**Background**
Research laboratories and pilot lines that put robot arms to human tasks need a hand that handles human tools and feels what it holds. The product is a five-finger right robot hand with touch-sensitive pads. It comes with a table stand for bench work and demonstrations. We expect to build 200 a year.

**Goals**
- 21 joints, 16 of them driven independently.
- 18 N at each fingertip and at the thumb's tip.
- A grip of 100 N round a handle.
- A static load of 20 kg hung on the hooked fingers.
- Fingers close from open to a fist within 1.5 s.
- A fingertip returns to a position within ±0.2 mm.
- Touch is sensed on every gripping face of fingers, thumb and palm.
- A worn pad on a digit can be changed without taking the digit apart.
- One million grips.

**Constraints**
- Mass: 1,200 g at most, stand included.
- Size: at most 320 mm from the arm's mounting face to the highest fingertip; palm at most 105 mm wide.
- Arm interface: ISO 9409-1-50-4-M6, with four M6 threads on a 50 mm circle, a 31.5 mm centring bore and a 6 mm dowel.
- Supply from the arm: 24 V DC, 72 W at most, with a CAN bus.
- The arm's emergency stop cuts the supply. The hand must then keep its grip.
- No loose wires on the outside of the hand.
- Dry indoor use at room temperature.
- The maker has a precision shop with turning, milling, grinding, spark erosion, sheet metal, welding, polymer printing, painting and electronics assembly. It buys castings, forgings, mouldings, extrusions, gears, motors, bearings, springs, sensors and surface treatments from outside.

## Design

**What the digits must carry**

1. **Digit lengths set the torques.** A finger has links of 42, 28 and 27 mm; the thumb has 52, 34 and 31 mm. I take contact 9 mm short of a fingertip and 11 mm short of the thumb's. A straight finger then needs 18 N × 88 mm = 1.6 N m at its root, and the thumb needs 18 N × 106 mm = 1.9 N m.

2. **The hook load must hold without current.** Twenty kilograms on four root links is 49 N each. At 21 mm from the pivot that is 1.0 N m. Every drive therefore has to lock itself.

**Sixteen drives that lock**

3. **Motors turn screws, and screws move levers.**
   - A 10 x 30 mm gearmotor directly on the joint gives 0.15 N m, a tenth of the need.
   - A cord on a pulley of 7.5 mm radius would need 1.6 / 0.0075 = 213 N, and a brake on every spool.
   - A No. 6-32 screw makes 2π × 0.153 N m × 0.30 / 0.794 mm = 360 N. Its 4.8° lead lies well below the 9.6° friction angle, so it holds with the power off.

4. **The five end joints are coupled.** A 28 mm motor doesn't fit in a 27 mm fingertip. A crossed steel link turns each end joint from the joint before it, which leaves sixteen drives.

5. **What each axis needs and gets:**

| Axis | Need | Available |
|---|---|---|
| Finger root | 1.6 N m | 300 N after guide losses × 7.6 mm, less the spring's pull = 2.2 N m |
| Finger middle | 18 N × 59 mm = 1.1 N m | 205 N × 6.1 mm = 1.2 N m |
| Finger spread | positioning | 0.9 N m |
| Thumb root | 1.9 N m | 310 N × 7.5 mm = 2.3 N m |
| Thumb middle | 18 N × 75 mm = 1.35 N m | 1.6 N m |
| Thumb side swing | position, then lock | 1.7 N m |
| Thumb opposition | position, then lock | 0.21 N m × 30 × 0.33 = 2.1 N m |

   The middle joints' arms include the work of the coupled end joint.

**Fingers on a 22 mm pitch**

6. **The root drive stands in the palm.** The middle joint's drive already fills the root link. A bronze slider on a 3 x 50 mm pin pulls a brass rod, which acts on an 11.5 mm crank. The rod has a ball end at each end because the finger also spreads. Its M2 shank is the thinnest section: with the rod leaning 20°, it sees 300 N / cos 20° / 2.07 mm² = 154 MPa.

7. **Spread has its own drive behind the root drive.** It moves a 6 mm slotted lever on the cross block. Fingers 19 mm wide leave 3 mm between them, so one reaches its full 12° toward a neighbour only if that finger gives way.

8. **Links are split lengthwise in 7075 aluminium.** A one-piece link would hide the drive's pocket from the cutter. Two halves open it fully and let pins, springs and drive be laid in.

9. **Hinges are hardened pins in phosphor bronze bushes.** The 3 mm pivots carry the roots; 2 mm pins carry the outer finger joints.

10. **Springs take up play.** Ten extension springs draw the bending joints open, so threads and pins stay on the flank that a grip loads. The most stressed coils see 720 MPa with the hand closed.

**A thumb that crosses the palm**

11. **Opposition uses a worm.** A screw on a 7.6 mm lever would drop to 360 N × 7.6 mm × cos 47.5° = 1.85 N m at the ends of the 95° range. The worm gives 2.1 N m throughout. The thumb's 46 mm ball turns on two 15 x 21 x 4 bearings.

12. **Side swing runs inside the ball.** Its drive hangs in the hollow stem and moves a lever on the thumb's seat. A 100 N grip, 60 mm from the ball's centre, puts about 330 N and 230 N on the seat's two bearings, roughly half their estimated static ratings.

**Touch, wires and power**

13. **Each digit pad is a spare part.** Bonding rubber straight to the link would mean scraping it off. Instead, nitrile rubber and a piezoresistive film are bonded to an aluminium carrier, held by one screw. There are sixteen films of 3 x 3 cells: twelve on the fingers, three on the thumb and one on the palm.

14. **Leads run inside.** They pass close to the pivots, with slack behind the knuckles. The thumb's leads run through its ball. Six touch boards keep the film tails short. The arm's plug enters through a window in the wrist sleeve.

15. **Motors take turns.** All current limits together come to 15 A, or up to 180 W at 12 V. The hand therefore closes at low current and grips at a third of peak. For full force each driver board tightens two motors at a time, and the screws hold what they reach.

**From knuckles to arm**

16. **A metal frame carries the load; the shells cover it, and the front one backs the palm's pad.** Force runs from knuckle housings to palm frame, deck, sleeve and flange. The 20 kg load acting sideways makes 196 N × 188 mm = 37 N m at the flange. The worst-placed M3 tie screw takes 37 × 0.059 / (0.059² + 2 × 0.017²) = about 540 N, or 107 MPa. The frame's narrow foot is worse off: 196 N × 139 mm = 27 N m puts about 1,090 N on each of its two front M3 screws, or 217 MPa. Bent the other way, its single rear screw takes up to 27 × 0.013 / (0.013² + 2 × 0.0045²) = about 1,680 N, or 333 MPa, about half of a class 8.8 screw's yield strength. Each must be preloaded above its load, or the foot lifts.

17. **A separate adapter takes the arm's bolts.** It goes on first, with free access to the M6 heads. The hand slips over it and is held by four radial M3 screws.

**How the pieces are made at 200 hands a year**

- Link halves, knuckle housings, cross blocks and frame: milled 7075. Link interiors are cut in soft jaws.
- Pad carriers: milled 6061.
- Drive housings, thumb ball, thumb seat and deck: turned 7075, then milled. Sleeve, flange and adapter: the same route in 6061.
- Lead screws: turned 303 stainless steel. Bushes and barrel nuts: turned phosphor bronze. Rods: turned brass.
- Sliders: milled phosphor bronze.
- Coupling links: laser-cut 304 stainless steel with reamed eyes.
- Palm shells: sintered PA12, 2 mm walls, painted. Their inside bosses and undercuts need no tool.
- Pads: pressed nitrile rubber, bought as mouldings.
- Stand: turned acetal.
- Circuit boards: FR4, with surface-mounted parts soldered by reflow; the arm's socket and the touch leads are soldered through holes.
- Bought: gearmotors with encoders, worm pair, bearings, springs, pins, films, rod ends, socket and screws.

**Order of assembly**

1. Press in bushes and dowels. Measure each screw's bearing stack and fit its shim.
2. Bond films and pads to their carriers.
3. Close the tips, then the middle links, then the root links round their drives. In each middle link, hook the tip's spring on its pin before the second half goes on.
4. Build the thumb and ball, lower the stem into its housing, fit the wheel, and turn the worm in endwise.
5. Screw the frame to the deck and the finished knuckles to the frame.
6. Fit the front shell, driver boards and back shell.
7. Clamp the sleeve between deck and flange, with the main board inside.
8. Fit adapter and stand for display. For use, bolt the adapter to the arm first.
9. Zero the joints on their stops and calibrate the skin.

**Check against the brief**

- **21 joints, 16 driven:** met.
- **18 N at the tips:** fingers not yet shown, 1.2 N m / 59 mm = 20 N straight but an estimated 19 N at worst, on assumed screw friction. If the measured force falls short, their middle motors must be stronger, as an 80:1 gear would need 75° / 51°/s = 1.5 s for a fist even without run-up. Thumb likely, 1.6 N m / 75 mm = 21 N straight on the same friction. Its middle motor has a 100:1 gear for this; 80:1 would be a quarter faster but give only 1.3 N m, or 17 N.
- **100 N grip:** missed until the thumb's worm is sized for it. Tightened in turn, four fingers give 4 × 2.2 / 0.0565 = 156 N at the middle pads, but the thumb's locked worm may have to hold 100 N × 60 mm = 6 N m, nearly three times what it can drive. The worm pair and its bearings must first be sized to hold 6 N m, and the grip then tested. The present wheel clears the wrist sleeve by only about 0.2 mm, so a larger one needs a wider and heavier wrist.
- **20 kg hooked:** the drives hold it while their screws lock, with 1.03 N m / 7.6 mm = 136 N on a slider. Without current that is as unproven with fresh grease and vibration as the grip after a stop. The whole structure is to be load tested.
- **1.5 s to a fist:** likely for the four fingers with the hand empty, 14 mm / 10.9 mm/s = 1.3 s at the motor's free speed; run-up and drag must fit into the other 0.2 s, which is to be timed. With its 100:1 gear the thumb's middle joint takes 74° / 38°/s = 1.9 s for its full bend. If the buyer counts the thumb, that misses and needs a stronger, faster motor.
- **±0.2 mm:** to be tested on the four fingers, missed at the thumb's tip. Thumb side swing and opposition have no spring and keep their backlash: the worm's alone is 0.08 mm × 152 / 12 = 1.0 mm at the thumb's tip. Both need a spring or a drive without play.
- **Touch on all gripping faces:** met with a film under each of the sixteen pads, though the films are narrower than the pads and sense little at their edges.
- **Pad change:** met on all digits, though a pad whose film plugs in under another pad needs that one lifted too. The palm's pad is bonded to the front shell and comes off with it.
- **One million grips:** to be tested, above all screws and nuts. The rod ends must become steel first: 154 MPa at a thread, in every full-force grip, leaves brass no margin.
- **1,200 g:** missed; I estimate 1,320 g with stand and adapter. Those two weigh only about 52 g and 58 g; a solid 6 mm disc under the stand and an adapter without pockets would add about 42 g. The wrist's sleeve, flange and deck must still be lightened as far as their loads allow; the buyer has to say whether what then remains above 1,200 g is acceptable.
- **Size:** met, 289 of 320 mm with a finger upright and a palm of 91 of 105 mm.
- **Table stand:** met for display. For bench work it must be screwed down, as 13 N × 55 mm / 293 mm = 2.4 N at a fingertip tips it.
- **Arm interface, 24 V with CAN, no outside wires:** met with four M6 clearance holes on 50 mm, a 31.5 mm spigot and a 6 mm dowel hole, apart from the arm's own lead to the wrist socket.
- **72 W:** met only while the controller staggers the motors. Two per board can still draw 2 × 1.5 + 2 × 1.3 = 5.6 A, so it must also cap their sum at the 12 V converter's 5 A, or 60 W.
- **Grip kept after a stop:** missed until it is proven with fresh grease and vibration, which is to be tested. At rest the screws and worm lock, as their leads of about 5° hold while friction stays above about 0.09. A drive that creeps drops its load, so the leads must be made small enough for the lowest friction measured, with faster gears where the fist would otherwise take over 1.5 s. Faster gears cost force, so the 18 N at the tips must then be worked out again.
- **Dry indoor use:** met; the joints are open and wouldn't suit dust or water.

Two risks remain. The motors' lengths of 28 to 32 mm are short for their type and must be confirmed with a supplier before release. A root spring rubs in a full fist at full spread, so the controller must still be set to limit spread to ±5° there.

Open points, not yet in the model that follows:
- Worm pair for 6 N m with room for its wheel, and leads proven with grease: both hold up release.
- Lighter sleeve, flange and deck: release waits for the buyer's answer on mass.
- Steel rod ends, and thumb drives without play: needed before release.

design.py (build123d, millimetres) builds the pieces and their assembly, and ends with product, the parts list, where each made piece names the folder of its shop programs. Its other words: bodies: what moves as one, the first standing still; joins: how the copies of a body hold; joints: a tree, each at 0 in the pose drawn; stops: copies that meet at the end of a range; loops: pins that close a linkage; couples: gears, screws, belts and cables; springs: their two ends; cables: drawn only; order: each copy with the way it comes from, and how far; show: about six seconds of the product at work; yearly: how many are made in a year; spec: the ratings, loads, sizes and flows of such a product; drives: what moves each axis; tools: tool points with their payload. Part 1 of 4:

FILE: design.py
"""Five-finger right hand with tactile pads, on its display stand: 21 joints, 16 of them driven."""
import functools
import math
from bisect import bisect
from collections import defaultdict, namedtuple
from itertools import accumulate

from build123d import *


# A link lies along its own Z, with X across it and the gripping side toward -Y. Points in its side view are (y, z).
# Angles in that view count from +Z toward the gripping side, the way that a joint bends.

# Fits
PRESS = 0.02  # a bush or pin is this much larger than its seat
SLIP = 0.01  # play of a pin in the piece that it only locates, and of a bearing in its seat
BOND = 0.03  # play of a stem that goes in with retaining compound
RUN = 0.03  # play of a pin in a bush or eye
PILOT = 0.05  # play of a spigot, hexagon or tang
FORK_GAP = 0.3  # between a tongue and each cheek of its fork
FLANGE = 0.2  # a bush's flange fills most of that gap
LEAD_IN = 0.3
PIN, PIVOT = 2, 3  # dowel pins of the outer joints and links, and of the root joints
PIN_HOLE, PIN_EYE, PIVOT_EYE = PIN + PRESS + SLIP, PIN + PRESS + RUN, PIVOT + PRESS + RUN
DOWEL, DOWEL_DEPTH, KEY_DEPTH = 5, 3.2, 5.7  # length of a locating pin, and depth of the blind holes that take half of it or all
BUSH = {PIN: (3.2, 4.5, 2.8), PIVOT: (4.5, 6, 3.3)}  # seat, flange and length
SCREW = {1.6: (1.8, 3, 1.6), 2: (2.2, 3.8, 2), 2.5: (2.7, 4.5, 2.5), 3: (3.4, 5.5, 3), 6: (6.6, 10, 6)}  # clearance hole, head and its height
COUNTERSINK = 7.1  # for ISO 10642 M3
UNC_4, UNC_6 = 2.85, 3.5  # No. 4-40 and No. 6-32: at 4.8 degrees, the steepest stock threads that still lock themselves
PITCH = {1.6: 0.35, 2: 0.4, 2.5: 0.45, 3: 0.5, 4: 0.7, 5: 0.8, UNC_4: 0.635, UNC_6: 0.794}
TIP_CLAMP_SEAT, CLAMP_SEAT, THUMB_CLAMP_SEAT, CLAMP_GRIP = 4, 6, 8, 4  # the heads of the screws that close a link bear this far from its middle plane, and their threads reach this far past it

# Digits
FINGER_PITCH = 22
FINGERS = {"little": (-1.5 * FINGER_PITCH, 0, 184), "ring": (-0.5 * FINGER_PITCH, 3, 190),
           "middle": (0.5 * FINGER_PITCH, 3, 196), "index": (1.5 * FINGER_PITCH, 1.5, 191)}  # root pivots
LEAN = 15  # the open fingers lean back from the wrist's axis
ROOT, MIDDLE, TIP = 42, 28, 27
THUMB_FIRST, THUMB_MIDDLE, THUMB_TIP = 52, 34, 31
SPREAD_RANGE, ROOT_RANGE, MIDDLE_RANGE = 12, 80, 75  # a finger spreads all the way toward its neighbour only if that one gives way
THUMB_ROOT_RANGE, THUMB_MIDDLE_RANGE = 50, 74
TIP_FORCE = 18  # N at a fingertip, with its motors at peak
PAYLOAD, TIP_PAYLOAD, CROOK = 20, 0.4, 21  # kg in all, a static load on hooked fingers; kg of it on each tip; the rest hangs this far along the four root links

# Skins of the links: z, half width, depth to the gripping side, depth to the back, fullness
ROOT_SKIN = [(-9, 9.5, 8.4, 13.5, 3.6), (4, 9.5, 8.6, 14.2, 3.6), (13, 9.5, 8.7, 13.3, 3.6), (23, 9.2, 8.9, 12.7, 3.6), (34, 9, 9.3, 12.4, 3.8), (50, 9, 9.3, 11.3, 3.8)]
MIDDLE_SKIN = [(-10, 9, 9.4, 11.1, 3.2), (6, 9, 9.7, 11, 3.2), (20, 9, 9.2, 10.5, 3.2), (35, 9, 8.8, 10.3, 3.2)]
TIP_SKIN = [(-9, 9, 8, 10.2, 3), (4, 9, 8, 10.3, 2.8), (9, 8.9, 7.2, 10.6, 2.6), (15, 8.4, 4.9, 11, 2.5), (21, 7.1, 1.3, 11.1, 2.4), (25, 4.9, -2.6, 10.3, 2.2), (TIP, 1.2, -6.1, 8.1, 2)]
THUMB_FIRST_SKIN = [(-9, 13.5, 12, 15, 3), (4, 14.5, 13.4, 16, 3), (20, 14.8, 13.7, 16.2, 3), (40, 14.2, 13.2, 15.7, 3), (50, 13.2, 12, 13, 3), (61, 12.5, 11, 11.5, 3)]
THUMB_MIDDLE_SKIN = [(-10, 12.3, 10.8, 12, 3), (9, 12.3, 11, 11.6, 3), (25, 11.6, 10.4, 10.6, 3), (42, 11, 9.8, 10.2, 3)]
THUMB_TIP_SKIN = [(-9, 11, 8.6, 10.2, 2.9), (5, 11, 8.8, 10.2, 2.7), (12, 11, 8, 10.3, 2.6), (19, 10.3, 6, 10.3, 2.5), (25, 8.6, 2.8, 10, 2.4), (29, 5.6, -1.2, 9, 2.2), (THUMB_TIP, 1.3, -4.6, 6.6, 2)]

# Hinges between links: pin, radius and half width of the tongue, radius of the fork's ears, and the angles between which both give way
Hinge = namedtuple("Hinge", "pin tongue half ear near far")
FINGER_MIDDLE_HINGE, FINGER_END_HINGE = Hinge(PIN, 7.6, 6, 7, 58, 136), Hinge(PIN, 7.8, 6.3, 5.5, 52, 124)
THUMB_MIDDLE_HINGE, THUMB_END_HINGE = Hinge(PIVOT, 9, 8.4, 7.6, 50, 127), Hinge(PIN, 8.4, 7.6, 6, 54, 126)
TONGUE_SLOT, MIDDLE_ROOM = 3.2, 4.55  # half widths of the slot in a middle link's tongue and of the room behind it
ROOT_EAR, ROOT_FORK = 7.5, 6.3  # cheeks of the root joints
ROD_RELIEF = [(-7, 6.5), (-10, 8.5)]  # bevel on the floor of a finger's root fork, where the brass rod's shoulder passes with the finger spread

# Pads: from, to, height of the side edge; height and half width of the carrier under it; half width and depth of the notch at its far end; half width of the carrier's channel, outer face and place of its lug
Pad = namedtuple("Pad", "start end ledge land core notch_half notch channel lug lug_z")
ROOT_PAD, MIDDLE_PAD = Pad(16.6, ROOT - 7, 4.3, 6.7, 6.5, 7.7, 5, 0, 5.7, 18.2), Pad(6.1, MIDDLE - 5.2, 3.6, 6.9, 5.6, 7.6, 3.1, MIDDLE_ROOM, MIDDLE_ROOM, 16)
THUMB_FIRST_PAD, THUMB_MIDDLE_PAD = Pad(6, THUMB_FIRST - 10, 9, 11.8, 7.3, 11.5, 10, 6.3, 7.3, 29.7), Pad(12, THUMB_MIDDLE - 5.6, 4.7, 8, 7.6, 9.2, 3.8, 6.7, 7.6, 18.3)
ROOF, LUG, LUG_REACH, LUG_SEAT, LUG_SCREW = 0.8, (2.6, 3.2), 2.5, 1.5, 4  # a carrier's roof; its lug's thickness and width; the lug's screw stands so far behind the ledge, with its head so far outside the lug
# Tip pads: the corners of their edge in the side view, the face of the carrier under them, its half width
TipPad = namedtuple("TipPad", "edge land core")
TIP_PAD = TipPad([(-10, 4.5), (2, 10.5), (11, 28)], [(-5.2, 7.5), (1.6, 21)], 4.6)
THUMB_TIP_PAD = TipPad([(-11, 4.5), (0, 9), (10, 32)], [(-6.2, 7.5), (0.4, 25)], 5.8)
KEEL, KEEL_EYE, TIP_CARRIER_Z = 1.7, 3.6, 8.3  # a tip's carrier has a keel between the halves, and begins at this height
FILM, FILM_NOSE, TAIL_X, TAIL_HALF = 0.2, 4.5, -2.2, 0.9  # piezoresistive array, how far it runs on round a tip's nose, and the lane and half width of its tail


def polar(radius, angle, centre=(0, 0)):
    """A point of the side view."""
    return centre[0] - radius * math.sin(math.radians(angle)), centre[1] + radius * math.cos(math.radians(angle))


def aim(a, b):
    """The angle of the line from a to b in the side view."""
    return math.degrees(math.atan2(a[0] - b[0], b[1] - a[1]))


# Screw drives, from the motor's face, with the screw along +Z: thread, journal, outside and height of a thrust bearing, the housing's head and its outside, motor, its length with gear and encoder,
# the encoder's cap, the motor's nose thread (its core is the bearings' seat), and whether a ball bearing lies behind the screw's collar and in front of it
Drive = namedtuple("Drive", "thread journal bearing height head housing motor length cap nose rear front", defaults=(True, True))
SMALL, LARGE = Drive(UNC_4, 3, 6, 2.8, 8.2, 11, 8, 28, (7, 2), 6.5), Drive(UNC_6, 4, 8, 3.5, 10.4, 12, 10, 30, (7.5, 2.5), 8.5)
WORM = Drive(None, 5, 11, 4.5, None, 14, 13, 32, (11, 2.5), 11.5)
# A joint that a spring draws open loads its screw one way only; the collar's other side lies on the bronze shim
MIDDLE_DRIVE, THUMB_DRIVE = SMALL._replace(front=False), LARGE._replace(front=False, housing=13.2)  # they push
ROD_DRIVE, ROOT_DRIVE = SMALL._replace(rear=False), LARGE._replace(rear=False)  # they pull
COLLAR, NOSE_WALL, NOSE_BUSH = 0.8, 1, 1.2  # the collar; the housing's front wall, and how much larger than the journal its bush is
NOSE_LENGTH, NOSE_PITCH, SCREW_END = 1.6, 0.5, 0.4  # the screw's slotted end reaches into the motor's nose
SHIM, END_FLOAT = 0.3, 0.02  # each stack of bearings is measured, and gets the shim that leaves this float or less
FORK_REACH, FORK_END, FORK_HALF, FORK_DISC = 17, 2.5, 3, 1.5  # a drive in a link hangs on two cheeks, which reach back along its motor to the trunnions
TRUNNION_THREAD, TRUNNION_LENGTH, TRUNNION_D, TRUNNION_DOG = 4, 3.2, 3, 1.4
TANG_SLOT, TANG_DEPTH = 1.1, 1.4
SPREAD_SCREW, MIDDLE_SCREW, THUMB_SCREW, ROOT_SCREW, SWING_SCREW = 18.5, 20.5, 21.5, 27.1, 30.6  # motor's face to tip
NUT_D, NUT_JOURNAL, SPREAD_NUT, THUMB_NUT = 5, 2.5, 8, (6.5, 12)  # barrel nuts
THUMB_NUT_SINK = 4.6  # countersinks keep the nut off the end of its screw's thread with the thumb on its stop


def collar(drive):
    """Where the screw's collar begins and ends."""
    start = NOSE_LENGTH + drive.height * drive.rear + SHIM * drive.front
    return start, start + COLLAR


def seat_floor(drive):
    return NOSE_LENGTH + SHIM + COLLAR + drive.height * (drive.rear + drive.front)


def drive_front(drive):
    return seat_floor(drive) + NOSE_WALL


def trunnion_at(drive):
    return sum(collar(drive)) / 2 if drive.rear and drive.front else -FORK_REACH


def thread_start(drive):
    return drive_front(drive) + 1.3 * PITCH[drive.thread]


# Extension springs draw each joint open, so that threads, balls and pins always lie on the flank that a grip loads: wire, outside, coils, initial tension in N, length of each hook from its pin
# Music wire, with open loops. Force with the joint open and closed; shear in the coils and bending in the loops when closed (for a million grips, 0.33 and 0.47 of the wire's 2330 to 2440 MPa):
Spring = namedtuple("Spring", "wire outside coils tension hooks")
ROOT_SPRING = Spring(0.7, 4.6, 25, 4.8, (3, 12.3))  # 7.7 to 19.5 N; 720 and 1030 MPa
TIP_SPRING = Spring(0.5, 3.4, 30, 2.5, (3.2, 2.4))  # 3.1 to 8.6 N; 640 and 1090 MPa
SEAT_SPRING = Spring(0.6, 4, 28, 3.8, (10, 2.4))  # 7.3 to 12.4 N; 630 and 980 MPa
THUMB_SPRING = Spring(0.5, 3.4, 38, 2.5, (3.2, 2.4))  # 3.4 to 7.4 N; 550 and 940 MPa
SPRING_PIN, SPRING_X = polar(5.5, -124), 2.55  # on a tip, beside the coupling link
MIDDLE_SPRING_PIN, THUMB_MIDDLE_SPRING_PIN = (1, 3.4), (-0.6, 5)  # that spring's other end, on the middle link
ROOT_SPRING_PIN, ROOT_SPRING_PEG, ROOT_SPRING_X, CHEEK_RELIEF = polar(5.6, -115), (-0.6, -38.5), 6.6, (7.4, 8.4)
SEAT_SPRING_PIN, FIRST_SPRING_PIN, SEAT_SPRING_X = polar(7.5, -108), (2.2, 30), 9.6  # on the seat and on the first link, from the thumb's root pivot

ROD_CRANK = polar(11.5, 33)  # on the root phalanx
ROD_LENGTH, ROD_D, ROD_LINE = 23, 5, -11.5  # the rod's lower ball runs up and down this far in front of the root pivot
ROD_THREAD, THUMB_ROD_THREAD = 4.8, 13.1
EYE_D, EYE_WIDTH, EYE_NECK, EYE_BALL = 6.3, 2.4, 3.6, 4.4  # ball ends; the last is the ball's width
MIDDLE_CRANK = polar(7, -116)  # on the middle phalanx
MIDDLE_TRUNNION = (7.6, 11.4)
ANCHOR_RADIUS, ANCHOR_ANGLE = 5, 114
LINK_ANCHOR, LINK_PIN = polar(ANCHOR_RADIUS, ANCHOR_ANGLE), SPRING_PIN  # from the middle pivot and from the end pivot
LINK_THICKNESS, LINK_WIDTH, LINK_EYE, LINK_BLEND = 1.5, 2.4, 4.4, 2
ROOT_SCREWS, MIDDLE_SCREWS, TIP_SCREWS = [(-4.2, 14.2), (-0.2, 29.5)], [(6.6, 12.6)], [(6.6, 10.5)]
MIDDLE_DOWEL, TIP_DOWEL = (7.5, 16.2), (7.6, 15.6)
# Knuckle, about the root pivot
SPREAD_Z, HUB = -8.5, 3.6  # spread axis; radius of the hubs
POST = (-3.5, 5)  # front and back of the post that carries the spread axis
SPREAD_LEVER, SPREAD_Y, SPREAD_FACE = 6, 12, -23.5
SPREAD_STOP, BRIDGE = SPREAD_RANGE + 1, HUB + 0.4  # there the cross block's bridge, this far over the spread axis, lands on the post's shoulders
GUIDE_Y, ROOT_SCREW_Y, ROOT_FACE, ROOT_SOCKET = -5.5, 3.5, -43.2, -46.3  # the root motor's face, and the mouth of the socket that it stands in
HOUSING_FACE, HOUSING_WALL, HOUSING_ARM, HOUSING_HEEL, HOUSING_FOOT = -8.5, (4.2, 8.4), (-15.6, -12.6), -55, (-62.7, -58.7)
HOUSING_SCREWS, HOUSING_DOWELS, HOUSING_THREAD, SHELL_SCREW = [(6.3, -43), (6.3, -52)], [(6.3, -36), (6.3, -47.5)], 5.3, (-2, -19)
SLIDER_HALF, SLIDER_NUT, SLIDER_GUIDE = 3.4, (-5.1, -9.6), (-5.6, -33.8)  # the last two from its ball; just past the root's range, the nut lands on the housing's arm and the sleeve on its foot
SLIDER_BEVEL = 1  # clears the round corner that the cutter leaves under that arm
GUARD_Z, GUARD_RADIUS, GUARD_Y, GUARD_HALF = (-7.5, -5), (13.5, 15.5), -2.2, 8

# Thumb
BALL_AT, BALL_R = (16, -15, 108.5), 23
THUMB_HEADING, THUMB_ROLL, THUMB_DROOP = 32, -15, 3
OPPOSITION, SIDE_SWING = (-3, 92), (-17 - THUMB_ROLL, 39 - THUMB_ROLL)
OPPOSITION_STOP = (OPPOSITION[1] - OPPOSITION[0]) / 2 + 1  # one degree past each end of its range a pin on the ball lands on a lug of the frame
BALL_PIN_R, BALL_PIN_FOOT, FRAME_LUG = 10, 16, (4, 3.7)  # that pin's foot from the ball's centre; width and height of the lugs
BALL_SPOT_D, BALL_SPOT_Z = 5, 19.8  # a spot face starts the pin's hole square
SEAT_OFFSET, SEAT_R, SEAT_FACE, SEAT_DOME, THUMB_PIVOT = 7, 13, 14.5, 27.5, 35
SEAT_HALF, SEAT_SLOT = 7, 3.7  # the middle drive's motor ends between the seat's lugs
THUMB_ROOT_CRANK, THUMB_ROOT_TRUNNION = polar(9, -74), (8.6, 31.3)
THUMB_ROD_CRANK, THUMB_ROD_D, THUMB_ROD_LENGTH, THUMB_MIDDLE_TRUNNION = polar(7.2, 50), 5.5, 14.3, (-6, 8.7)
THUMB_ANCHOR_RADIUS = 5.5
THUMB_ANCHOR, THUMB_LINK_PIN = polar(THUMB_ANCHOR_RADIUS, -90 + THUMB_MIDDLE_RANGE / 2), polar(6, 72)
THUMB_FIRST_SCREWS, THUMB_MIDDLE_SCREWS, THUMB_TIP_SCREWS = [(-0.2, 37.5), (10.4, 46.5)], [(6.9, 18.6)], [(5.6, 11)]
THUMB_MIDDLE_DOWEL, THUMB_TIP_DOWEL = (7.7, 22.2), (7, 17)
SWING_LEVER, SWING_TRUNNION, SWING_HEX, CABLE_BORE = 7.6, -17, 7, 3.2
LEVER_HALF, LEVER_SLOT, LEVER_HUB, LEVER_END = 6, 2.4, 11.4, 10
LEVER_ANGLE = -sum(SIDE_SWING) / 2 - THUMB_ROLL  # the lever is level in the middle of the side swing
SWING_STOP, STOP_PIN = (SIDE_SWING[1] - SIDE_SWING[0]) / 2 + 2, 8  # two degrees past each end of its range it lands on a pin in the ball
BALL_BACK, BALL_POCKET, BALL_FLOOR, CAP_THICKNESS, CAP_SCREW_R = -14, 28.4, 6.2, 2.5, 16.2
SEAT_BEARING, CAP_BEARING, STEM_BEARING = (9, 17, 5), (7, 14, 5), (15, 21, 4)
CAP_SHOULDER, CAP_PLUG, CAP_BOSS, STEM_BORE = -7.5, -9.5, 16.4, 13
SEAT_THREAD, THIN_NUT, LEVER_SHOULDER = 6, (10, 3), BALL_FLOOR + 0.3  # the nut clamps the cap's bearing, a shim and the lever against the shoulder of the seat's stem
MODULE, WHEEL_TEETH, WORM_PITCH_D = 0.8, 30, 9.2
WORM_DISTANCE = (MODULE * WHEEL_TEETH + WORM_PITCH_D) / 2
WORM_Z, WORM_SHOULDER, WORM_LENGTH, WHEEL_WIDTH, STEM_END, WHEEL_PIN_Z = 51.5, 8.1, 10, 6, 44.5, 46.7
WORM_BEARING, WORM_COLLAR, WORM_PIN, WHEEL_HUB, WHEEL_D = (7, 11, 2.5), 7.4, 6.3, 18.4, 26.4
THUMB_HOUSING_Z, THUMB_HOUSING_R = (55, 77), 12.3
THUMB_HOUSING_SCREWS = [(-16, -8), (-16, 9.5), (6, 15)]  # from the stem

# Palm: z, left, right, front, back, fullness of the front and of the back
PALM_SKIN = [(78, -37, 37, -37, 37, 2, 2), (86, -36, 38.5, -34.5, 36.5, 2.1, 2.15), (98, -39.5, 42.5, -31.5, 34, 2.5, 2.5), (112, -44, 45, -30, 30.5, 3.1, 2.9),
             (130, -45.5, 45.5, -27, 27.5, 3.5, 3.1), (150, -45, 45, -22.5, 24, 3.9, 3.4), (170, -44.5, 45, -19, 23, 5.5, 4), (190, -44.5, 45, -17.8, 22.5, 6.5, 4.2)]
PALM_WALL, PALM_PARTING = 2, -6  # wall, and seam between the two shells
PALM_DISH, BALL_DISH, KNUCKLE_GROOVE, GROOVE_LENGTH, RIM_FALL = 2.5, 4, 4.5, 20, 4
PALM_PAD_OUTLINE = [(-35, 153), (-20, 163), (-3, 169), (11, 169), (23, 163), (34, 159), (38, 151), (34, 143), (25, 140), (14, 139), (6, 139), (-2, 133), (-7, 122), (-10, 109), (-14, 103), (-23, 107), (-33, 119), (-37, 137)]
PALM_PAD_SINK, PALM_PAD_RISE = 1, 0.5
FRAME_FRONT, FRAME_LEG, FRAME_BACK = -12.5, (-30, -11), 4
FRAME_RIB = (-24.3, -19.7)  # it runs up between the housings of the little and ring fingers
FRAME_FOOT_SCREWS, FRAME_FOOT_DOWELS, FRAME_FOOT_THREAD = [(-24, -8), (-15, -8), (-19.5, 0.5)], [(-25, 1), (-13.5, 1)], 5.8
FRONT_SHELL_SCREWS = [(-14.5, HOUSING_FACE, 113.5), (20, FINGERS["middle"][1] + HOUSING_FACE, 140)]  # their heads bear on the back of the frame
PALM_POSTS = [(-26, 122), (-7, 146), (12, 150)]  # they lead the grip from the palm's pad into the frame
FRONT_SCREW = (2.9, 13)  # a screw for plastics
SKIRT_SCREW_ANGLES, SKIRT_SCREW_Z, SKIRT_SEAT = (55, 125), 80.2, 34.8
DRIVER_SIZE, DRIVER_HOLES, DRIVER_Z, DRIVER_Y, BOARD = (56, 40), (50, 21), 105, (12.5, 16.8), 0.8
POST_SIDE, POST_TOP, POST_NOTCH = 5, 119, (2.8, 7)  # the two posts of the driver boards; the ball cap swings through the notch
POST_RELIEF = (0.4, 16)  # between its screws, a post stands clear of the board's vias and tracks
TOUCH_SIZE, TOUCH_BOARD = (11, 14), 0.8
ROOT_TOUCH, THUMB_TOUCH = (0, -1.9, 27.2), (-1.1, -THUMB_MIDDLE_PAD.ledge, 17.6)  # the middle of its back, under a finger's root pad and the thumb's middle pad
DRIVER_PLUGS = (-20, -10.8, 10.8, 20)  # along both long edges; the supply's plug is in the middle of the lower one
FILM_PLUG, FILM_PLUG_X, TOUCH_LEAD_AT = (5, 3, 0.9), -2.7, (2.7, -5.8)  # a touch board's three latching sockets for flat tails, and the holes of its lead
FILM_PLUGS = {"root": (-5, -1), "middle": (-0.3, 1), "tip": (5, 1)}  # place along the board, and the way that the mouth faces
PALM_TOUCH, PALM_TAIL = (-21, -22, 102), (-23.7, 113)  # the palm's touch board inside the front shell, and the slot of its film's tail

# Wrist and stand
DECK_Z, DECK_RIM_Z, DECK_RING_TOP, DECK_RING = (72, 77), (75, 78), 82.5, (61, 66)
SLEEVE_Z, SLEEVE_D, SLEEVE_SEATS = (28, 75), (71.5, 75.5), (68.5, 72.4)
TIE_R, TIE_ANGLES = 25.5, (45, 135, 247.5)
SLEEVE_KEYS, KEY_SLOT, PLUG_WINDOW = ((35.4, 29.1), (37.4, 73.9)), 2.05, ((-5, 5), (34.5, 48))  # outer end and height of the pins that clock flange, sleeve and deck; opening for the arm's plug
FLANGE_D, ARM_PILOT, ARM_CIRCLE, ARM_BOLT, ARM_DOWEL = 63, 31.5, 50, 6, 6  # tool side of ISO 9409-1-50-4-M6
ARM_BOLT_ANGLES, ARM_DOWEL_ANGLE, ARM_DOWEL_DEPTH = (0, 90, 180, 270), 45, 7
ADAPTER_Z, ADAPTER_BORES, ARM_BOLT_SEAT, ADAPTER_ANGLES, ADAPTER_SCREW_Z = (0.5, 4.5, 8, 23), (26, 42), 8.3, (45, 135, 225, 315), 19.5  # spigot's end, face, floor and top
ADAPTER_POCKETS = (23.2, 7, 20)  # lightening pockets: distance from the axis, diameter, and angle to each side of a radial screw
FLANGE_Z, FLANGE_BORE, FLANGE_HOLE, FLANGE_RIM_Z, FLANGE_TOP = (14.5, 27), 57, 32, 26.5, 31  # the skirt that takes the adapter
STACK_R, STACK_ANGLES, MAIN_BOARD_Z = 19.5, (65, 148, 315), 34
MAIN_BOARD_D, MAIN_BOARD = 62, 1.6
TOUCH_PLUGS, SUPPLY_PLUGS = [(-8.5, 24 - 5.5 * k) for k in range(6)], [(14, 2.5), (14, 10)]  # on the main board
SOCKET_SIZE, SOCKET_PITCH, SOCKET_PEG, SOCKET_MOUTH = (6.65, 7.37, 9.9), 3, (4.6, 3), -32.5  # Micro-Fit 43045-0400
DISC_D, DISC_HEIGHT, STAND_COLLAR, STAND_HOLE, STAND_FLOOR = 110, 4, 70, 60, 4
DISC_WINDOWS = (45, 14)  # lightening holes between the disc's screws: distance from the axis, and diameter
DISC_HOLES, DISC_CIRCLE, STAND_SCREWS, STAND_SCREW_Z = 8, 82, 6, 18

ADD, CUT, KEEP = Mode.ADD, Mode.SUBTRACT, Mode.INTERSECT
FAR = 60
ALL, RIGHT = (-FAR, FAR), (-1, FAR)
AXES = {"x": (Plane.YZ, 1), "y": (Plane.XZ, -1), "z": (Plane.XY, 1)}


# Features. Each works on the part that is being built; a sketch is seen along the named axis, as (y, z), (x, z) or (x, y).
def sketch_plane(axis, at):
    plane, way = AXES[axis]
    return plane.offset(way * at)


def raise_sketch(sketch, axis, span, mode):
    extrude(sketch, amount=span[1] - span[0], dir=[float(axis == a) for a in "xyz"], mode=mode)


def prism(axis, span, points, mode=ADD, radius=0):
    with BuildSketch(sketch_plane(axis, span[0])) as outline:
        Polygon(*points, align=None)
        if radius:
            fillet(outline.vertices(), radius)
    raise_sketch(outline.sketch, axis, span, mode)


def box_points(across, up):
    return [(across[0], up[0]), (across[1], up[0]), (across[1], up[1]), (across[0], up[1])]


def block(axis, span, across, up, mode=ADD, radius=0):
    prism(axis, span, box_points(sorted(across), sorted(up)), mode, radius)


def rounds(axis, span, centres, d, mode=ADD):
    with BuildSketch(sketch_plane(axis, span[0])) as circles:
        with Locations(*centres):
            Circle(d / 2)
    raise_sketch(circles.sketch, axis, span, mode)


def oblong(axis, span, a, b, d, mode=ADD):
    with BuildSketch(sketch_plane(axis, span[0])) as slot:
        with Locations(((a[0] + b[0]) / 2, (a[1] + b[1]) / 2)):
            SlotCenterToCenter(math.dist(a, b), d, rotation=math.degrees(math.atan2(b[1] - a[1], b[0] - a[0])))
    raise_sketch(slot.sketch, axis, span, mode)


def fan(centre, start, end, reach=30):
    return [centre, *(polar(reach, start + (end - start) * k / 6, centre) for k in range(7))]


def wedge(span, centre, start, end, spare):
    """Cuts the side view away between two angles about a pivot, all but the circles in spare: (centre, radius)."""
    with BuildSketch(sketch_plane("x", span[0])) as relief:
        Polygon(*fan(centre, start, end), align=None)
        for at, radius in spare:
            with Locations(at):
                Circle(radius, mode=CUT)
    raise_sketch(relief.sketch, "x", span, CUT)


def profile_wire(points):
    """A closed line through (r, z) points; a point (r, z, radius) is reached by an arc, which bulges to the right of its way if the radius is positive."""
    with BuildLine() as line:
        for a, b in zip(points, points[1:] + points[:1]):
            RadiusArc(a[:2], b[:2], -b[2]) if len(b) > 2 else Line(a[:2], b[:2])
    return line.wire()


def turned(points, mode=ADD, at=Location()):
    with BuildSketch(Plane.XZ) as section:
        make_face(profile_wire(points).edges())
    add(at * revolve(section.sketch, Axis.Z, mode=Mode.PRIVATE), mode=mode)


def chamfered(d, low, high, edge=LEAD_IN):
    """Profile of a round bar with both ends chamfered."""
    return [(0, low), (d / 2 - edge, low), (d / 2, low + edge), (d / 2, high - edge), (d / 2 - edge, high), (0, high)]


def tapped(axis, start, way, centres, size, depth):
    """Blind threads, at their major diameter, with the core hole three pitches deeper."""
    rounds(axis, sorted((start - way * 0.01, start + way * depth)), centres, size, CUT)
    rounds(axis, sorted((start, start + way * (depth + 3 * PITCH[size]))), centres, size - PITCH[size], CUT)


def mouth(axis, at, way, centre, d):
    """The lead-in of a bore that starts at that height and runs that way."""
    plane, sense = sketch_plane(axis, at), way * AXES[axis][1]
    turned([(0, 0), (d / 2 + LEAD_IN, 0), (d / 2 - LEAD_IN, 2 * sense * LEAD_IN), (0, 2 * sense * LEAD_IN)], CUT, plane.location * Pos(*centre))


def ring_of(radius, angles):
    return [(radius * math.cos(math.radians(a)), radius * math.sin(math.radians(a))) for a in angles]


def shifted(point, along):
    return point[0], point[1] + along


# Lofted skins
def even(rows, count):
    """Rows at even steps, on curves that pass through the given ones and never overshoot them."""
    steps = [math.hypot(b[0] - a[0], max(abs(v - u) for u, v in zip(a[1:4], b[1:4]))) for a, b in zip(rows, rows[1:])]
    rates = [[(v - u) / h for u, v in zip(a, b)] for a, b, h in zip(rows, rows[1:], steps)]
    slopes = [rates[0], *([2 * p * q / (p + q) if p * q > 0 else 0 for p, q in zip(a, b)] for a, b in zip(rates, rates[1:])), rates[-1]]
    out = []
    for i in range(count):
        s, k = i * sum(steps) / (count - 1), 0
        while k < len(steps) - 1 and s > steps[k]:
            s, k = s - steps[k], k + 1
        t, h = s / steps[k], steps[k]
        out.append([(1 + 2 * t) * (1 - t) ** 2 * a + t * (1 - t) ** 2 * h * p + t * t * (3 - 2 * t) * b + t * t * (t - 1) * h * q
                    for a, b, p, q in zip(rows[k], rows[k + 1], slopes[k], slopes[k + 1])])
    return out


def oval(angle, power):
    """A point of the unit oval: a circle at power 2, nearly a square at 6."""
    c, s = math.cos(angle), math.sin(angle)
    scale_by = (abs(c) ** power + abs(s) ** power) ** (-1 / power)
    return c * scale_by, s * scale_by


def spaced(points, count):
    run = [0, *accumulate((b - a).length for a, b in zip(points, points[1:]))]
    spots = [(bisect(run, s := run[-1] * k / count) - 1, s) for k in range(1, count)]
    return [points[0], *(points[i] + (points[i + 1] - points[i]) * ((s - run[i]) / (run[i + 1] - run[i])) for i, s in spots), points[-1]]


def link_skin(rows, whole=False):
    """The right half of a link's skin, or all of it."""
    sections, count = [], 32 if whole else 16
    for z, half, front, back, power in even(rows, 18 if rows[-1][1] < 3 else 10):
        units = [oval(math.pi / 2 - math.pi * k / 16, power) for k in range(count + 1)]
        points = [Vector(half * u, (back - front) / 2 + (back + front) / 2 * v, z) for u, v in units]
        lead = half * math.tan(math.pi / 16)
        curve = Edge.make_spline(points, [Vector(lead, 0, 0), Vector(lead if whole else -lead, 0, 0)], parameters=list(range(count + 1)), scale=False)
        sections.append(Wire([curve] if whole else [curve, Edge.make_line(points[-1], points[0])]))
    return Solid.make_loft(sections)


def smooth_step(t):
    t = min(max(t, 0), 1)
    return t * t * (3 - 2 * t)


def palm_point(row, angle, inset):
    """A point of the palm's section: an oval, dished in front and above the thumb's ball, with a groove between each two knuckles."""
    z, left, right, front, back, front_power, back_power = row
    u, v = oval(angle, front_power if math.sin(angle) < 0 else back_power)
    x, y = (left + right) / 2 + ((right - left) / 2 - inset) * u, (front + back) / 2 + ((back - front) / 2 - inset) * v
    if v < 0 and abs(x) < 1.5 * FINGER_PITCH:
        rim = FINGERS["middle"][2] + GUARD_Z[0] - 9 * ((x - 8) / 40) ** 2
        y += PALM_DISH * smooth_step((z - 125) / 45) * math.cos(math.pi * x / (3 * FINGER_PITCH)) ** 2
        y += KNUCKLE_GROOVE * smooth_step((z - rim) / GROOVE_LENGTH + 1) * math.cos(math.pi * x / FINGER_PITCH) ** 4
    if v < 0:
        y += BALL_DISH * v * v * math.exp(-((x - BALL_AT[0]) / 22) ** 2 - ((z - BALL_AT[2] - BALL_R) / 13) ** 2)
    return Vector(x, y, z)


@functools.cache
def palm_skin(side, inset=0, past=0):
    """The front (side -1) or back (1) of the palm, inset below its skin, and reaching past the parting and both ends."""
    rows, sections, parting = [list(r) for r in PALM_SKIN], [], PALM_PARTING - side * past
    rows[0][0] -= past / 2
    rows[-1][0] += past / 2
    for row in even([tuple(r) for r in rows], 20):
        low, high = -math.pi / 2, math.pi / 2
        for _ in range(40):
            low, high = ((low + high) / 2, high) if palm_point(row, (low + high) / 2, inset).Y < parting else (low, (low + high) / 2)
        end = side * math.pi - low
        points = spaced([palm_point(row, low + (end - low) * k / 400, inset) for k in range(401)], 44 if side < 0 else 24)
        sections.append(Wire([Edge.make_spline(points, parameters=list(range(len(points)))), Edge.make_line(points[-1], points[0])]))
    return Solid.make_loft(sections)


# Links. The right half is modelled, and the left is its mirror image with threads in place of counterbores.
# Each link is two halves, with a seam and screws between them
# What passes through a link's halves: screws and the seat of their heads, pins by size, locating pins, trunnion screws, spring pins that sit in one half only, the pad whose carrier is screwed on, and pins that are tight in both
Closing = namedtuple("Closing", "screws seat pins dowels trunnions studs pad tight", defaults=((), (), (), None, ()))
ROOT_CLOSING = Closing(ROOT_SCREWS, CLAMP_SEAT, {PIVOT: [(0, 0)], PIN: [ROD_CRANK, (0, ROOT)]}, trunnions=[MIDDLE_TRUNNION], studs=[ROOT_SPRING_PIN], pad=ROOT_PAD, tight=[shifted(LINK_ANCHOR, ROOT)])
MIDDLE_CLOSING = Closing(MIDDLE_SCREWS, CLAMP_SEAT, {PIN: [MIDDLE_SPRING_PIN, (0, MIDDLE)]}, [MIDDLE_DOWEL], pad=MIDDLE_PAD)
TIP_CLOSING = Closing(TIP_SCREWS, TIP_CLAMP_SEAT, {PIN: [LINK_PIN]}, [TIP_DOWEL])
THUMB_FIRST_CLOSING = Closing(THUMB_FIRST_SCREWS, THUMB_CLAMP_SEAT, {PIVOT: [(0, 0), (0, THUMB_FIRST)], PIN: [FIRST_SPRING_PIN, shifted(THUMB_ANCHOR, THUMB_FIRST)]},
                              trunnions=[THUMB_ROOT_TRUNNION, THUMB_MIDDLE_TRUNNION], pad=THUMB_FIRST_PAD)
THUMB_MIDDLE_CLOSING = Closing(THUMB_MIDDLE_SCREWS, CLAMP_SEAT, {PIN: [THUMB_MIDDLE_SPRING_PIN, THUMB_ROD_CRANK, (0, THUMB_MIDDLE)]}, [THUMB_MIDDLE_DOWEL], pad=THUMB_MIDDLE_PAD)
THUMB_TIP_CLOSING = Closing(THUMB_TIP_SCREWS, TIP_CLAMP_SEAT, {PIN: [THUMB_LINK_PIN, SPRING_PIN]}, [THUMB_TIP_DOWEL])


def fork_end(hinge, length, hood=0):
    """The far end of a link: two ears, with room between them for the next link's tongue."""
    pivot = (0, length)
    wedge((hood or -1, FAR), pivot, -91, hinge.far, [(pivot, hinge.ear)])
    prism("x", (-1, hinge.half + FORK_GAP), fan(pivot, -91 if not hood else -40, hinge.far), CUT)
    rounds("x", (-1, hinge.half + FORK_GAP), [pivot], 2 * (hinge.tongue + FORK_GAP), CUT)


def tongue_end(hinge, lobes=()):
    """The near end of a link: a round tongue with a seat for its bush."""
    wedge(RIGHT, (0, 0), hinge.near, 271, [((0, 0), hinge.tongue), *lobes])
    prism("x", (hinge.half, FAR), fan((0, 0), hinge.near, 271), CUT)
    rounds("x", (hinge.half, FAR), [(0, 0)], 2 * (hinge.ear + FORK_GAP), CUT)
    rounds("x", RIGHT, [(0, 0)], BUSH[hinge.pin][0], CUT)


def arc_slot(radius, start, end):
    """The way of the coupling link's anchor pin; its ends stop the joint two degrees past its range."""
    with BuildSketch(Plane.YZ.offset(-1)) as slot:
        with BuildLine(mode=Mode.PRIVATE) as path:
            ThreePointArc(*(polar(radius, a) for a in (start - 1, (start + end) / 2, end + 1)))
        SlotArc(path.edge(), PIN + 0.2)
    raise_sketch(slot.sketch, "x", RIGHT, CUT)


def pad_notch(pad, floor):
    with BuildSketch(sketch_plane("y", -FAR)) as notch:
        with Locations((0, pad.end + 0.1)):
            Ellipse(pad.notch_half, pad.notch + 0.1)
    raise_sketch(notch.sketch, "y", (-FAR, floor), CUT)


def pad_ledge(pad):
    """The flat that a pad's carrier lies on."""
    block("x", RIGHT, (-FAR, -pad.ledge), (pad.start - 0.05, pad.end + 0.05), CUT)


def lug_hole(pad):
    return LUG_REACH - pad.ledge, pad.lug_z


def pin_hole(size, side):
    """Pins are pressed into the left half and slip into the right, which lifts off them; a punch drives them out."""
    return size + (PRESS + SLIP) * (side > 0)


def closed_half(half, side, closing, size=1.6):
    """side 1: the right half, counterbored; -1: the left half, tapped."""
    with BuildPart() as part:
        add(half)
        for d, centres in closing.pins.items():
            rounds("x", RIGHT, centres, pin_hole(d, side), CUT)
        for span, centres, d in (((-1, DOWEL_DEPTH), closing.dowels, pin_hole(PIN, side)), (RIGHT, closing.trunnions, TRUNNION_THREAD), (RIGHT, [*closing.studs, *closing.tight], PIN)):
            if centres:
                rounds("x", span, centres, d, CUT)
        if side > 0:
            rounds("x", RIGHT, closing.screws, SCREW[size][0], CUT)
            rounds("x", (closing.seat, FAR), closing.screws, SCREW[size][1] + 0.3, CUT)
            if pad := closing.pad:  # the carrier's lug and its screw
                y, z = lug_hole(pad)
                if pad.channel and pad.lug > MIDDLE_ROOM:
                    oblong("x", (pad.lug - LUG[0] - 0.5, pad.lug), (-FAR, z), (y + LUG[1] / 2, z), LUG[1] + 0.2, CUT)
                rounds("x", (pad.lug - 0.5, FAR), [(y, z)], SCREW[size][0], CUT)
                rounds("x", (pad.lug + LUG_SEAT, FAR), [(y, z)], SCREW[size][1] + 0.3, CUT)
        else:
            tapped("x", 0, 1, closing.screws, size, CLAMP_GRIP + 0.6)
            mirror(about=Plane.YZ, mode=Mode.REPLACE)
    return part.part


@functools.cache
def root_half():
    hinge, hood, hood_under, hood_end = FINGER_MIDDLE_HINGE, 2.9, 10.2, ROOT + 5.7
    with BuildPart() as part:
        add(link_skin(ROOT_SKIN))
        with BuildSketch(Plane.YZ.offset(-1)) as heel:  # round cheeks at the root pivot
            Polygon((-FAR, -FAR), (FAR, -FAR), (16, 3.5), (6, 2), (-6, 2), (-10, 9), align=None)
            Circle(ROOT_EAR, mode=CUT)
        raise_sketch(heel.sketch, "x", RIGHT, CUT)
        prism("x", (-1, ROOT_FORK), [(-FAR, -FAR), (12.2, -FAR), (12.2, 6.5), *ROD_RELIEF], CUT)  # fork for the cross block
        rounds("x", (-1, EYE_BALL / 2 + PILOT), [ROD_CRANK], EYE_D + 0.8, CUT)
        block("x", (-1, EYE_BALL / 2 + PILOT), (-FAR, 0), (0, ROD_CRANK[1] + 2), CUT)
        (_, boss), window = ROOT_SCREWS[1], ROOT_PAD.start - 0.05  # room of the drive; under the pad it is open, and a boss carries the touch board
        prism("x", (-1, ROOT_PAD.lug), [(-1, 3), (-1, window), (-FAR, window), (-FAR, 38), (0, 38), (0, 36), (10.75, 36), (11.1, 23), (11.5, 3)], CUT)
        prism("x", (-1, 3.7), [(5, 2), (5, 35.4), (11.45, 35.4), (11.7, 23), (12.1, 13), (12.9, 2)], CUT)
        block("x", (0, ROOT_PAD.lug + 0.5), (ROOT_TOUCH[1], 1.5), (boss - 3, boss + 2.5), radius=0.5)
        fork_end(hinge, ROOT, hood)
        block("x", (hood, hinge.half + FORK_GAP), (0, FAR), (ROOT - 6.6, FAR), CUT)
        prism("x", RIGHT, [(0, ROOT + hinge.ear + 0.5), (hood_under, ROOT + hinge.ear + 0.5), (hood_under, hood_end), (FAR, hood_end), (FAR, FAR), (0, FAR)], CUT)
        block("x", (-1, hood), (0, hood_under), (ROOT - 7.4, FAR), CUT)  # the hood covers the screw
        pad_ledge(ROOT_PAD)
        prism("x", (0, CHEEK_RELIEF[0]), [(-FAR, -2.6), (2.6, -2.6), (2.6, 1.5), (FAR, 1.5), (FAR, -FAR), (-FAR, -FAR)], CUT)  # way of the spring's hook, which leans outward as the finger spreads
        prism("x", (0, CHEEK_RELIEF[1]), [(-4, -2.6), (1.8, -2.6), (3.6, -4.4), (FAR, -4.4), (FAR, -FAR), (-FAR, -FAR), (-FAR, -4.4), (-4.6, -4.4)], CUT)
    return part.part


def middle_room(start, back, closing):
    """The inside of a middle link, open under its pad: the room of the coupling link and the spring."""
    (y, z), (far_y, far_z) = closing.screws[0], closing.dowels[0]
    prism("x", (-1, MIDDLE_ROOM), [(-FAR, start), (-FAR, FAR), (back, FAR), (back, far_z + 2), (far_y - 1.8, far_z + 2), (y - 2.1, z - 2.2), (back, z - 2.2), (back, start)], CUT)


@functools.cache
def middle_half():
    hinge = FINGER_MIDDLE_HINGE
    with BuildPart() as part:
        add(link_skin(MIDDLE_SKIN))
        tongue_end(hinge, [(MIDDLE_CRANK, 2.7), (polar(6.5, -104), 3.2), (polar(6.2, -92), 3.5)])
        fork_end(FINGER_END_HINGE, MIDDLE)
        block("x", (-1, TONGUE_SLOT), ALL, (-FAR, MIDDLE_PAD.start - 0.05), CUT)
        middle_room(MIDDLE_PAD.start - 0.05, 8.6, MIDDLE_CLOSING)
        arc_slot(ANCHOR_RADIUS, ANCHOR_ANGLE - MIDDLE_RANGE, ANCHOR_ANGLE)
        rounds("x", RIGHT, [MIDDLE_CRANK], NUT_JOURNAL, CUT)
        pad_ledge(MIDDLE_PAD)
        block("x", (-1, MIDDLE_PAD.notch_half), (-FAR, -MIDDLE_PAD.ledge), (MIDDLE_PAD.end, FAR), CUT)
        wedge(RIGHT, (-MIDDLE_PAD.land, MIDDLE_PAD.start), 89, 180, [((0, 0), hinge.tongue)])  # no feather edge under the pad
    return part.part


def nose_end(pad):
    return pad.land[1][0] + 12, pad.land[1][1] + 2


def behind_edge(pad, mode):
    prism("x", ALL, [(-FAR, -FAR), (-FAR, pad.edge[0][1]), *pad.edge, (FAR, pad.edge[-1][1]), (FAR, -FAR)], mode)


def tip_core(pad):
    (start, start_z), (nose, nose_z) = pad.land
    prism("x", (-pad.core, pad.core), [(start, 0), (start, start_z), (nose, nose_z), nose_end(pad), (nose_end(pad)[0], 0)])


def keel(closing, span, play, mode):
    """From the hollow of a tip's edge to its closing screw."""
    oblong("x", span, polar(6.5, 45, closing.screws[0]), closing.screws[0], KEEL_EYE + 2 * play, mode)


def tip_half(rows, hinge, pad, closing):
    with BuildPart() as part:
        add(link_skin(rows))
        behind_edge(pad, KEEP)
        tongue_end(hinge)
        block("x", (-1, KEEL / 2), (-FAR, hinge.tongue + 0.3), (-FAR, closing.screws[0][1]), CUT)  # for the coupling link
        block("x", (-1, KEEL / 2), (-FAR, closing.screws[0][0] - 2), (0, closing.screws[0][1] + 3), CUT)
        keel(closing, (-1, KEEL / 2), 0.1, CUT)
        block("x", (-1, TONGUE_SLOT), (-FAR, -0.6), (-FAR, pad.edge[1][1]), CUT)  # for the film's tail
        if in_front := [at for at in closing.pins[PIN] if at[0] < 0]:  # a boss keeps the coupling link out of the tail's lane
            rounds("x", (KEEL / 2, TONGUE_SLOT + 0.5), in_front, PIN + 1.6)
        room, swing = (-1, SPRING_X + TIP_SPRING.outside / 2 + 0.15), (98, 172)  # the spring swings here
        for angle in swing:
            oblong("x", room, SPRING_PIN, polar(16, angle, SPRING_PIN), TIP_SPRING.outside + 0.3, CUT)
        prism("x", room, fan(SPRING_PIN, *swing), CUT)
        oblong("x", room, (0, 0), polar(4, swing[0] + 90), 2.2, CUT)  # no feather of wall beside the bore
    return part.part


@functools.cache
def finger_tip_half():
    return tip_half(TIP_SKIN, FINGER_END_HINGE, TIP_PAD, TIP_CLOSING)

@functools.cache
def thumb_first_half():
    hinge, pad = THUMB_MIDDLE_HINGE, THUMB_FIRST_PAD
    with BuildPart() as part:
        add(link_skin(THUMB_FIRST_SKIN))
        with BuildSketch(Plane.YZ.offset(-1)) as heel:
            Polygon((-FAR, -FAR), (FAR, -FAR), (18, -2), (2, -6.5), (-3, -5), (-15, 5), align=None)
            Circle(ROOT_EAR - 0.5, mode=CUT)
        raise_sketch(heel.sketch, "x", RIGHT, CUT)
        window, fork, cheek = pad.start - 0.05, SEAT_HALF + FORK_GAP, THUMB_DRIVE.housing / 2 + 0.15
        prism("x", (-1, pad.channel), [(-10.4, -FAR), (13.4, -FAR), (13.4, 44.6), (7, 44.6), (7, 50), (-FAR, 50), (-FAR, window), (-10.4, window)], CUT)  # room of both drives, open under the pad
        prism("x", (-1, 3.8), [(8, -FAR), (14.6, -FAR), (14.6, 21), (14.1, 44.6), (8, 44.6)], CUT)
        block("x", (-1, cheek), (4.6, 12.6), (-FAR, 36), CUT)
        prism("x", (-1, fork), [(-10.4, -FAR), (13.4, -FAR), (13.4, 7.2), (3, 7.2), (0, 4.4), (-10.4, 4.4)], CUT)
        prism("x", (0, 12), [(-6, 13), (-6, 25.5), (9, 25.5), (9, 9.5), (0.4, 9.5), (0.4, 13)], CUT, 1.6)  # lightening pockets
        block("x", (0, 12), (4, 9), (35.2, 42), CUT, 1.6)
        oblong("x", (0, pad.channel + 0.5), THUMB_FIRST_SCREWS[0], shifted(THUMB_FIRST_SCREWS[0], 0.4), 3.8)
        rounds("x", (ROD_DRIVE.housing / 2 + 0.15, pad.channel + 0.5), [THUMB_MIDDLE_TRUNNION], TRUNNION_THREAD + 1.6)
        fork_end(hinge, THUMB_FIRST)
        pad_ledge(pad)
        block("x", (-1, pad.notch_half), (-FAR, -pad.ledge), (pad.end, FAR), CUT)
        oblong("x", room := (0, SEAT_SPRING_X + SEAT_SPRING.outside / 2 + 0.2), SEAT_SPRING_PIN, shifted(FIRST_SPRING_PIN, -0.4), SEAT_SPRING.outside + 0.6, CUT)  # the root's spring and the way of its pin
        prism("x", room, [(0.6, -12), (0.6, -3.2), (2.3, -3.2), (2.3, 2.6), (0.3, 2.6), (0, 28), (4, 28), (9.4, 0), (9.4, -12)], CUT)
    return part.part


@functools.cache
def thumb_middle_half():
    pad = THUMB_MIDDLE_PAD
    with BuildPart() as part:
        add(link_skin(THUMB_MIDDLE_SKIN))
        tongue_end(THUMB_MIDDLE_HINGE)
        fork_end(THUMB_END_HINGE, THUMB_MIDDLE)
        lip = pad.start - 2.8
        block("x", (-1, MIDDLE_ROOM), (-FAR, 9.3), (-FAR, lip), CUT)
        middle_room(pad.start - 0.05, 9, THUMB_MIDDLE_CLOSING)
        block("x", (-1, MIDDLE_ROOM), (1 - pad.land, 9), (0, pad.start + 1), CUT)
        block("x", (-1, pad.channel), (1 - pad.land, -pad.ledge), (lip - 1, pad.start + 1), CUT)  # the touch board's end lies behind the lip
        rounds("x", (TONGUE_SLOT, MIDDLE_ROOM + 0.5), [THUMB_ROD_CRANK], PIN + 1.6)
        arc_slot(THUMB_ANCHOR_RADIUS, -90 - THUMB_MIDDLE_RANGE / 2, -90 + THUMB_MIDDLE_RANGE / 2)
        pad_ledge(pad)
        block("x", (-1, pad.notch_half), (-FAR, -pad.ledge), (pad.end, FAR), CUT)
    return part.part


@functools.cache
def thumb_tip_half():
    return tip_half(THUMB_TIP_SKIN, THUMB_END_HINGE, THUMB_TIP_PAD, THUMB_TIP_CLOSING)


def make_root_right():
    return closed_half(root_half(), 1, ROOT_CLOSING)


def make_root_left():
    return closed_half(root_half(), -1, ROOT_CLOSING)


def make_middle_right():
    return closed_half(middle_half(), 1, MIDDLE_CLOSING)


def make_middle_left():
    return closed_half(middle_half(), -1, MIDDLE_CLOSING)


def make_tip_right():
    return closed_half(finger_tip_half(), 1, TIP_CLOSING)


def make_tip_left():
    return closed_half(finger_tip_half(), -1, TIP_CLOSING)


def make_thumb_first_right():
    return closed_half(thumb_first_half(), 1, THUMB_FIRST_CLOSING)


def make_thumb_first_left():
    return closed_half(thumb_first_half(), -1, THUMB_FIRST_CLOSING)


def make_thumb_middle_right():
    return closed_half(thumb_middle_half(), 1, THUMB_MIDDLE_CLOSING)


def make_thumb_middle_left():
    return closed_half(thumb_middle_half(), -1, THUMB_MIDDLE_CLOSING)


def make_thumb_tip_right():
    return closed_half(thumb_tip_half(), 1, THUMB_TIP_CLOSING)


def make_thumb_tip_left():
    return closed_half(thumb_tip_half(), -1, THUMB_TIP_CLOSING)


# Each link's pad and film are bonded to a carrier, which one screw holds; the film's tail ends in a socket of the touch board
def carrier(pad):
    (y, z), (thick, wide) = lug_hole(pad), LUG
    with BuildPart() as part:
        block("z", (pad.start, pad.end), (-pad.core, pad.core), (-pad.land, -pad.ledge))
        if pad.channel:
            block("z", ALL, (-pad.channel, pad.channel), (ROOF - pad.land, 0), CUT)
        pad_notch(pad, 0 if pad.channel else -pad.ledge - ROOF)
        oblong("y", ALL, (TAIL_X - TAIL_HALF, pad.start), (TAIL_X + TAIL_HALF, pad.start), 2, CUT)  # the tail goes in here
        block("x", (pad.lug - thick, pad.lug), (ROOF - pad.land, y + wide / 2), (z - wide / 2, z + wide / 2))
        rounds("x", ALL, [(y, z)], 1.6, CUT)
    return part.part


def tip_carrier(pad, closing):
    with BuildPart() as part:
        tip_core(pad)
        behind_edge(pad, CUT)
        block("x", ALL, ALL, (-FAR, TIP_CARRIER_Z), CUT)
        keel(closing, (-KEEL / 2, KEEL / 2), 0, ADD)
        rounds("x", ALL, closing.screws, 1.6 + PILOT, CUT)
    return part.part


def make_root_carrier():
    return carrier(ROOT_PAD)


def make_middle_carrier():
    return carrier(MIDDLE_PAD)


def make_tip_carrier():
    return tip_carrier(TIP_PAD, TIP_CLOSING)


def make_thumb_first_carrier():
    return carrier(THUMB_FIRST_PAD)


def make_thumb_middle_carrier():
    return carrier(THUMB_MIDDLE_PAD)


def make_thumb_tip_carrier():
    return tip_carrier(THUMB_TIP_PAD, THUMB_TIP_CLOSING)


# Pads: each is its dome, cut from the skin, less what lies under it. The same two shapes give its mould.
def make_film(pad):
    """As it lies on its carrier; a tip's film runs on round the nose."""
    across = (0.8 - pad.core, pad.core - 0.8)
    with BuildPart(mode=Mode.PRIVATE) as part:
        if isinstance(pad, TipPad):
            corner, rise, nose = pad.land[1], aim(*pad.land), aim(pad.land[1], nose_end(pad))
            start, end = polar(1.2, rise, pad.land[0]), polar(FILM_NOSE, nose, corner)
            mitre = polar(FILM / math.cos(math.radians(rise - nose) / 2), (rise + nose) / 2 + 90, corner)
            prism("x", across, [start, corner, end, polar(FILM, nose + 90, end), mitre, polar(FILM, rise + 90, start)])
        else:
            block("y", (-pad.land - FILM, -pad.land), across, (pad.start + 1, pad.end - pad.notch - 0.7), radius=1)
    return part.part


def pad_shapes(rows, pad):
    with BuildPart(mode=Mode.PRIVATE) as dome:
        add(link_skin(rows, whole=True))
        if isinstance(pad, Pad):
            block("x", ALL, (-FAR, 1 - pad.ledge), (pad.start, pad.end), KEEP)
            pad_notch(pad, 0)
    with BuildPart(mode=Mode.PRIVATE) as under:
        if isinstance(pad, Pad):
            block("z", ALL, ALL, (-pad.ledge, FAR))
            block("z", ALL, (-pad.core, pad.core), (-pad.land, 0))
        else:
            behind_edge(pad, ADD)
            tip_core(pad)
        add(make_film(pad))
    return dome.part, under.part


def make_pad(dome, under):
    with BuildPart() as part:
        add(dome)
        add(under, mode=CUT)
    return part.part


def make_root_pad():
    return make_pad(*pad_shapes(ROOT_SKIN, ROOT_PAD))


def make_middle_pad():
    return make_pad(*pad_shapes(MIDDLE_SKIN, MIDDLE_PAD))


def make_tip_pad():
    return make_pad(*pad_shapes(TIP_SKIN, TIP_PAD))


def make_thumb_first_pad():
    return make_pad(*pad_shapes(THUMB_FIRST_SKIN, THUMB_FIRST_PAD))


def make_thumb_middle_pad():
    return make_pad(*pad_shapes(THUMB_MIDDLE_SKIN, THUMB_MIDDLE_PAD))


def make_thumb_tip_pad():
    return make_pad(*pad_shapes(THUMB_TIP_SKIN, THUMB_TIP_PAD))


# Palm
def thumb_frame(heading=THUMB_HEADING):
    """The ball's own frame: X out along the thumb, Z up."""
    return Location(BALL_AT, (0, 0, -heading))


LINK_FRAME = Location(Plane((0, SEAT_OFFSET, 0), (0, -1, 0), (1, 0, 0)))  # the seat's axis in the ball's frame, as a link's Z


def palm_rim(side):
    """Cuts the top of a shell to the steps of the knuckles; it falls toward the back."""
    steps = []
    for x, _, z in FINGERS.values():
        steps += [(x - GUARD_HALF - 0.5, z + GUARD_Z[0]), (x + GUARD_HALF + 0.5, z + GUARD_Z[0])]
    outline = [(-FAR, steps[0][1] - 20), *steps, (FAR, steps[-1][1] - 20), (FAR, 220), (-FAR, 220)]
    with BuildSketch(sketch_plane("y", PALM_PARTING - side)) as rim:
        Polygon(*outline, align=None)
    extrude(rim.sketch, amount=FAR, dir=(0, PALM_SKIN[-1][4] - PALM_PARTING, -RIM_FALL) if side > 0 else (0, -1, 0), mode=CUT)


def pad_outline(grow, mode):
    points = [Vector(p) for p in PALM_PAD_OUTLINE]
    normals = [(b - a).normalized().cross(Vector(0, 0, -1)) for a, b in zip(points[-1:] + points, points[1:] + points)]
    with BuildSketch(sketch_plane("y", -FAR)) as outline:
        with BuildLine():
            Spline(*(p + n * grow for p, n in zip(points, normals)), periodic=True)
        make_face()
    raise_sketch(outline.sketch, "y", (-FAR, PALM_PARTING - 2), mode)


def palm_layer(top, grow):
    """The palm inset by top, within the pad's outline."""
    with BuildPart(mode=Mode.PRIVATE) as part:
        add(palm_skin(-1, top))
        pad_outline(grow, KEEP)
    return part.part


def palm_pad_shapes():
    with BuildPart(mode=Mode.PRIVATE) as under:
        add(palm_skin(-1, PALM_PAD_SINK))
        add(palm_layer(PALM_PAD_SINK - FILM, -2))
    return palm_layer(-PALM_PAD_RISE, 0), under.part


def make_palm_pad():
    return make_pad(*palm_pad_shapes())


def make_palm_film():
    return make_pad(palm_layer(PALM_PAD_SINK - FILM, -2), palm_skin(-1, PALM_PAD_SINK))
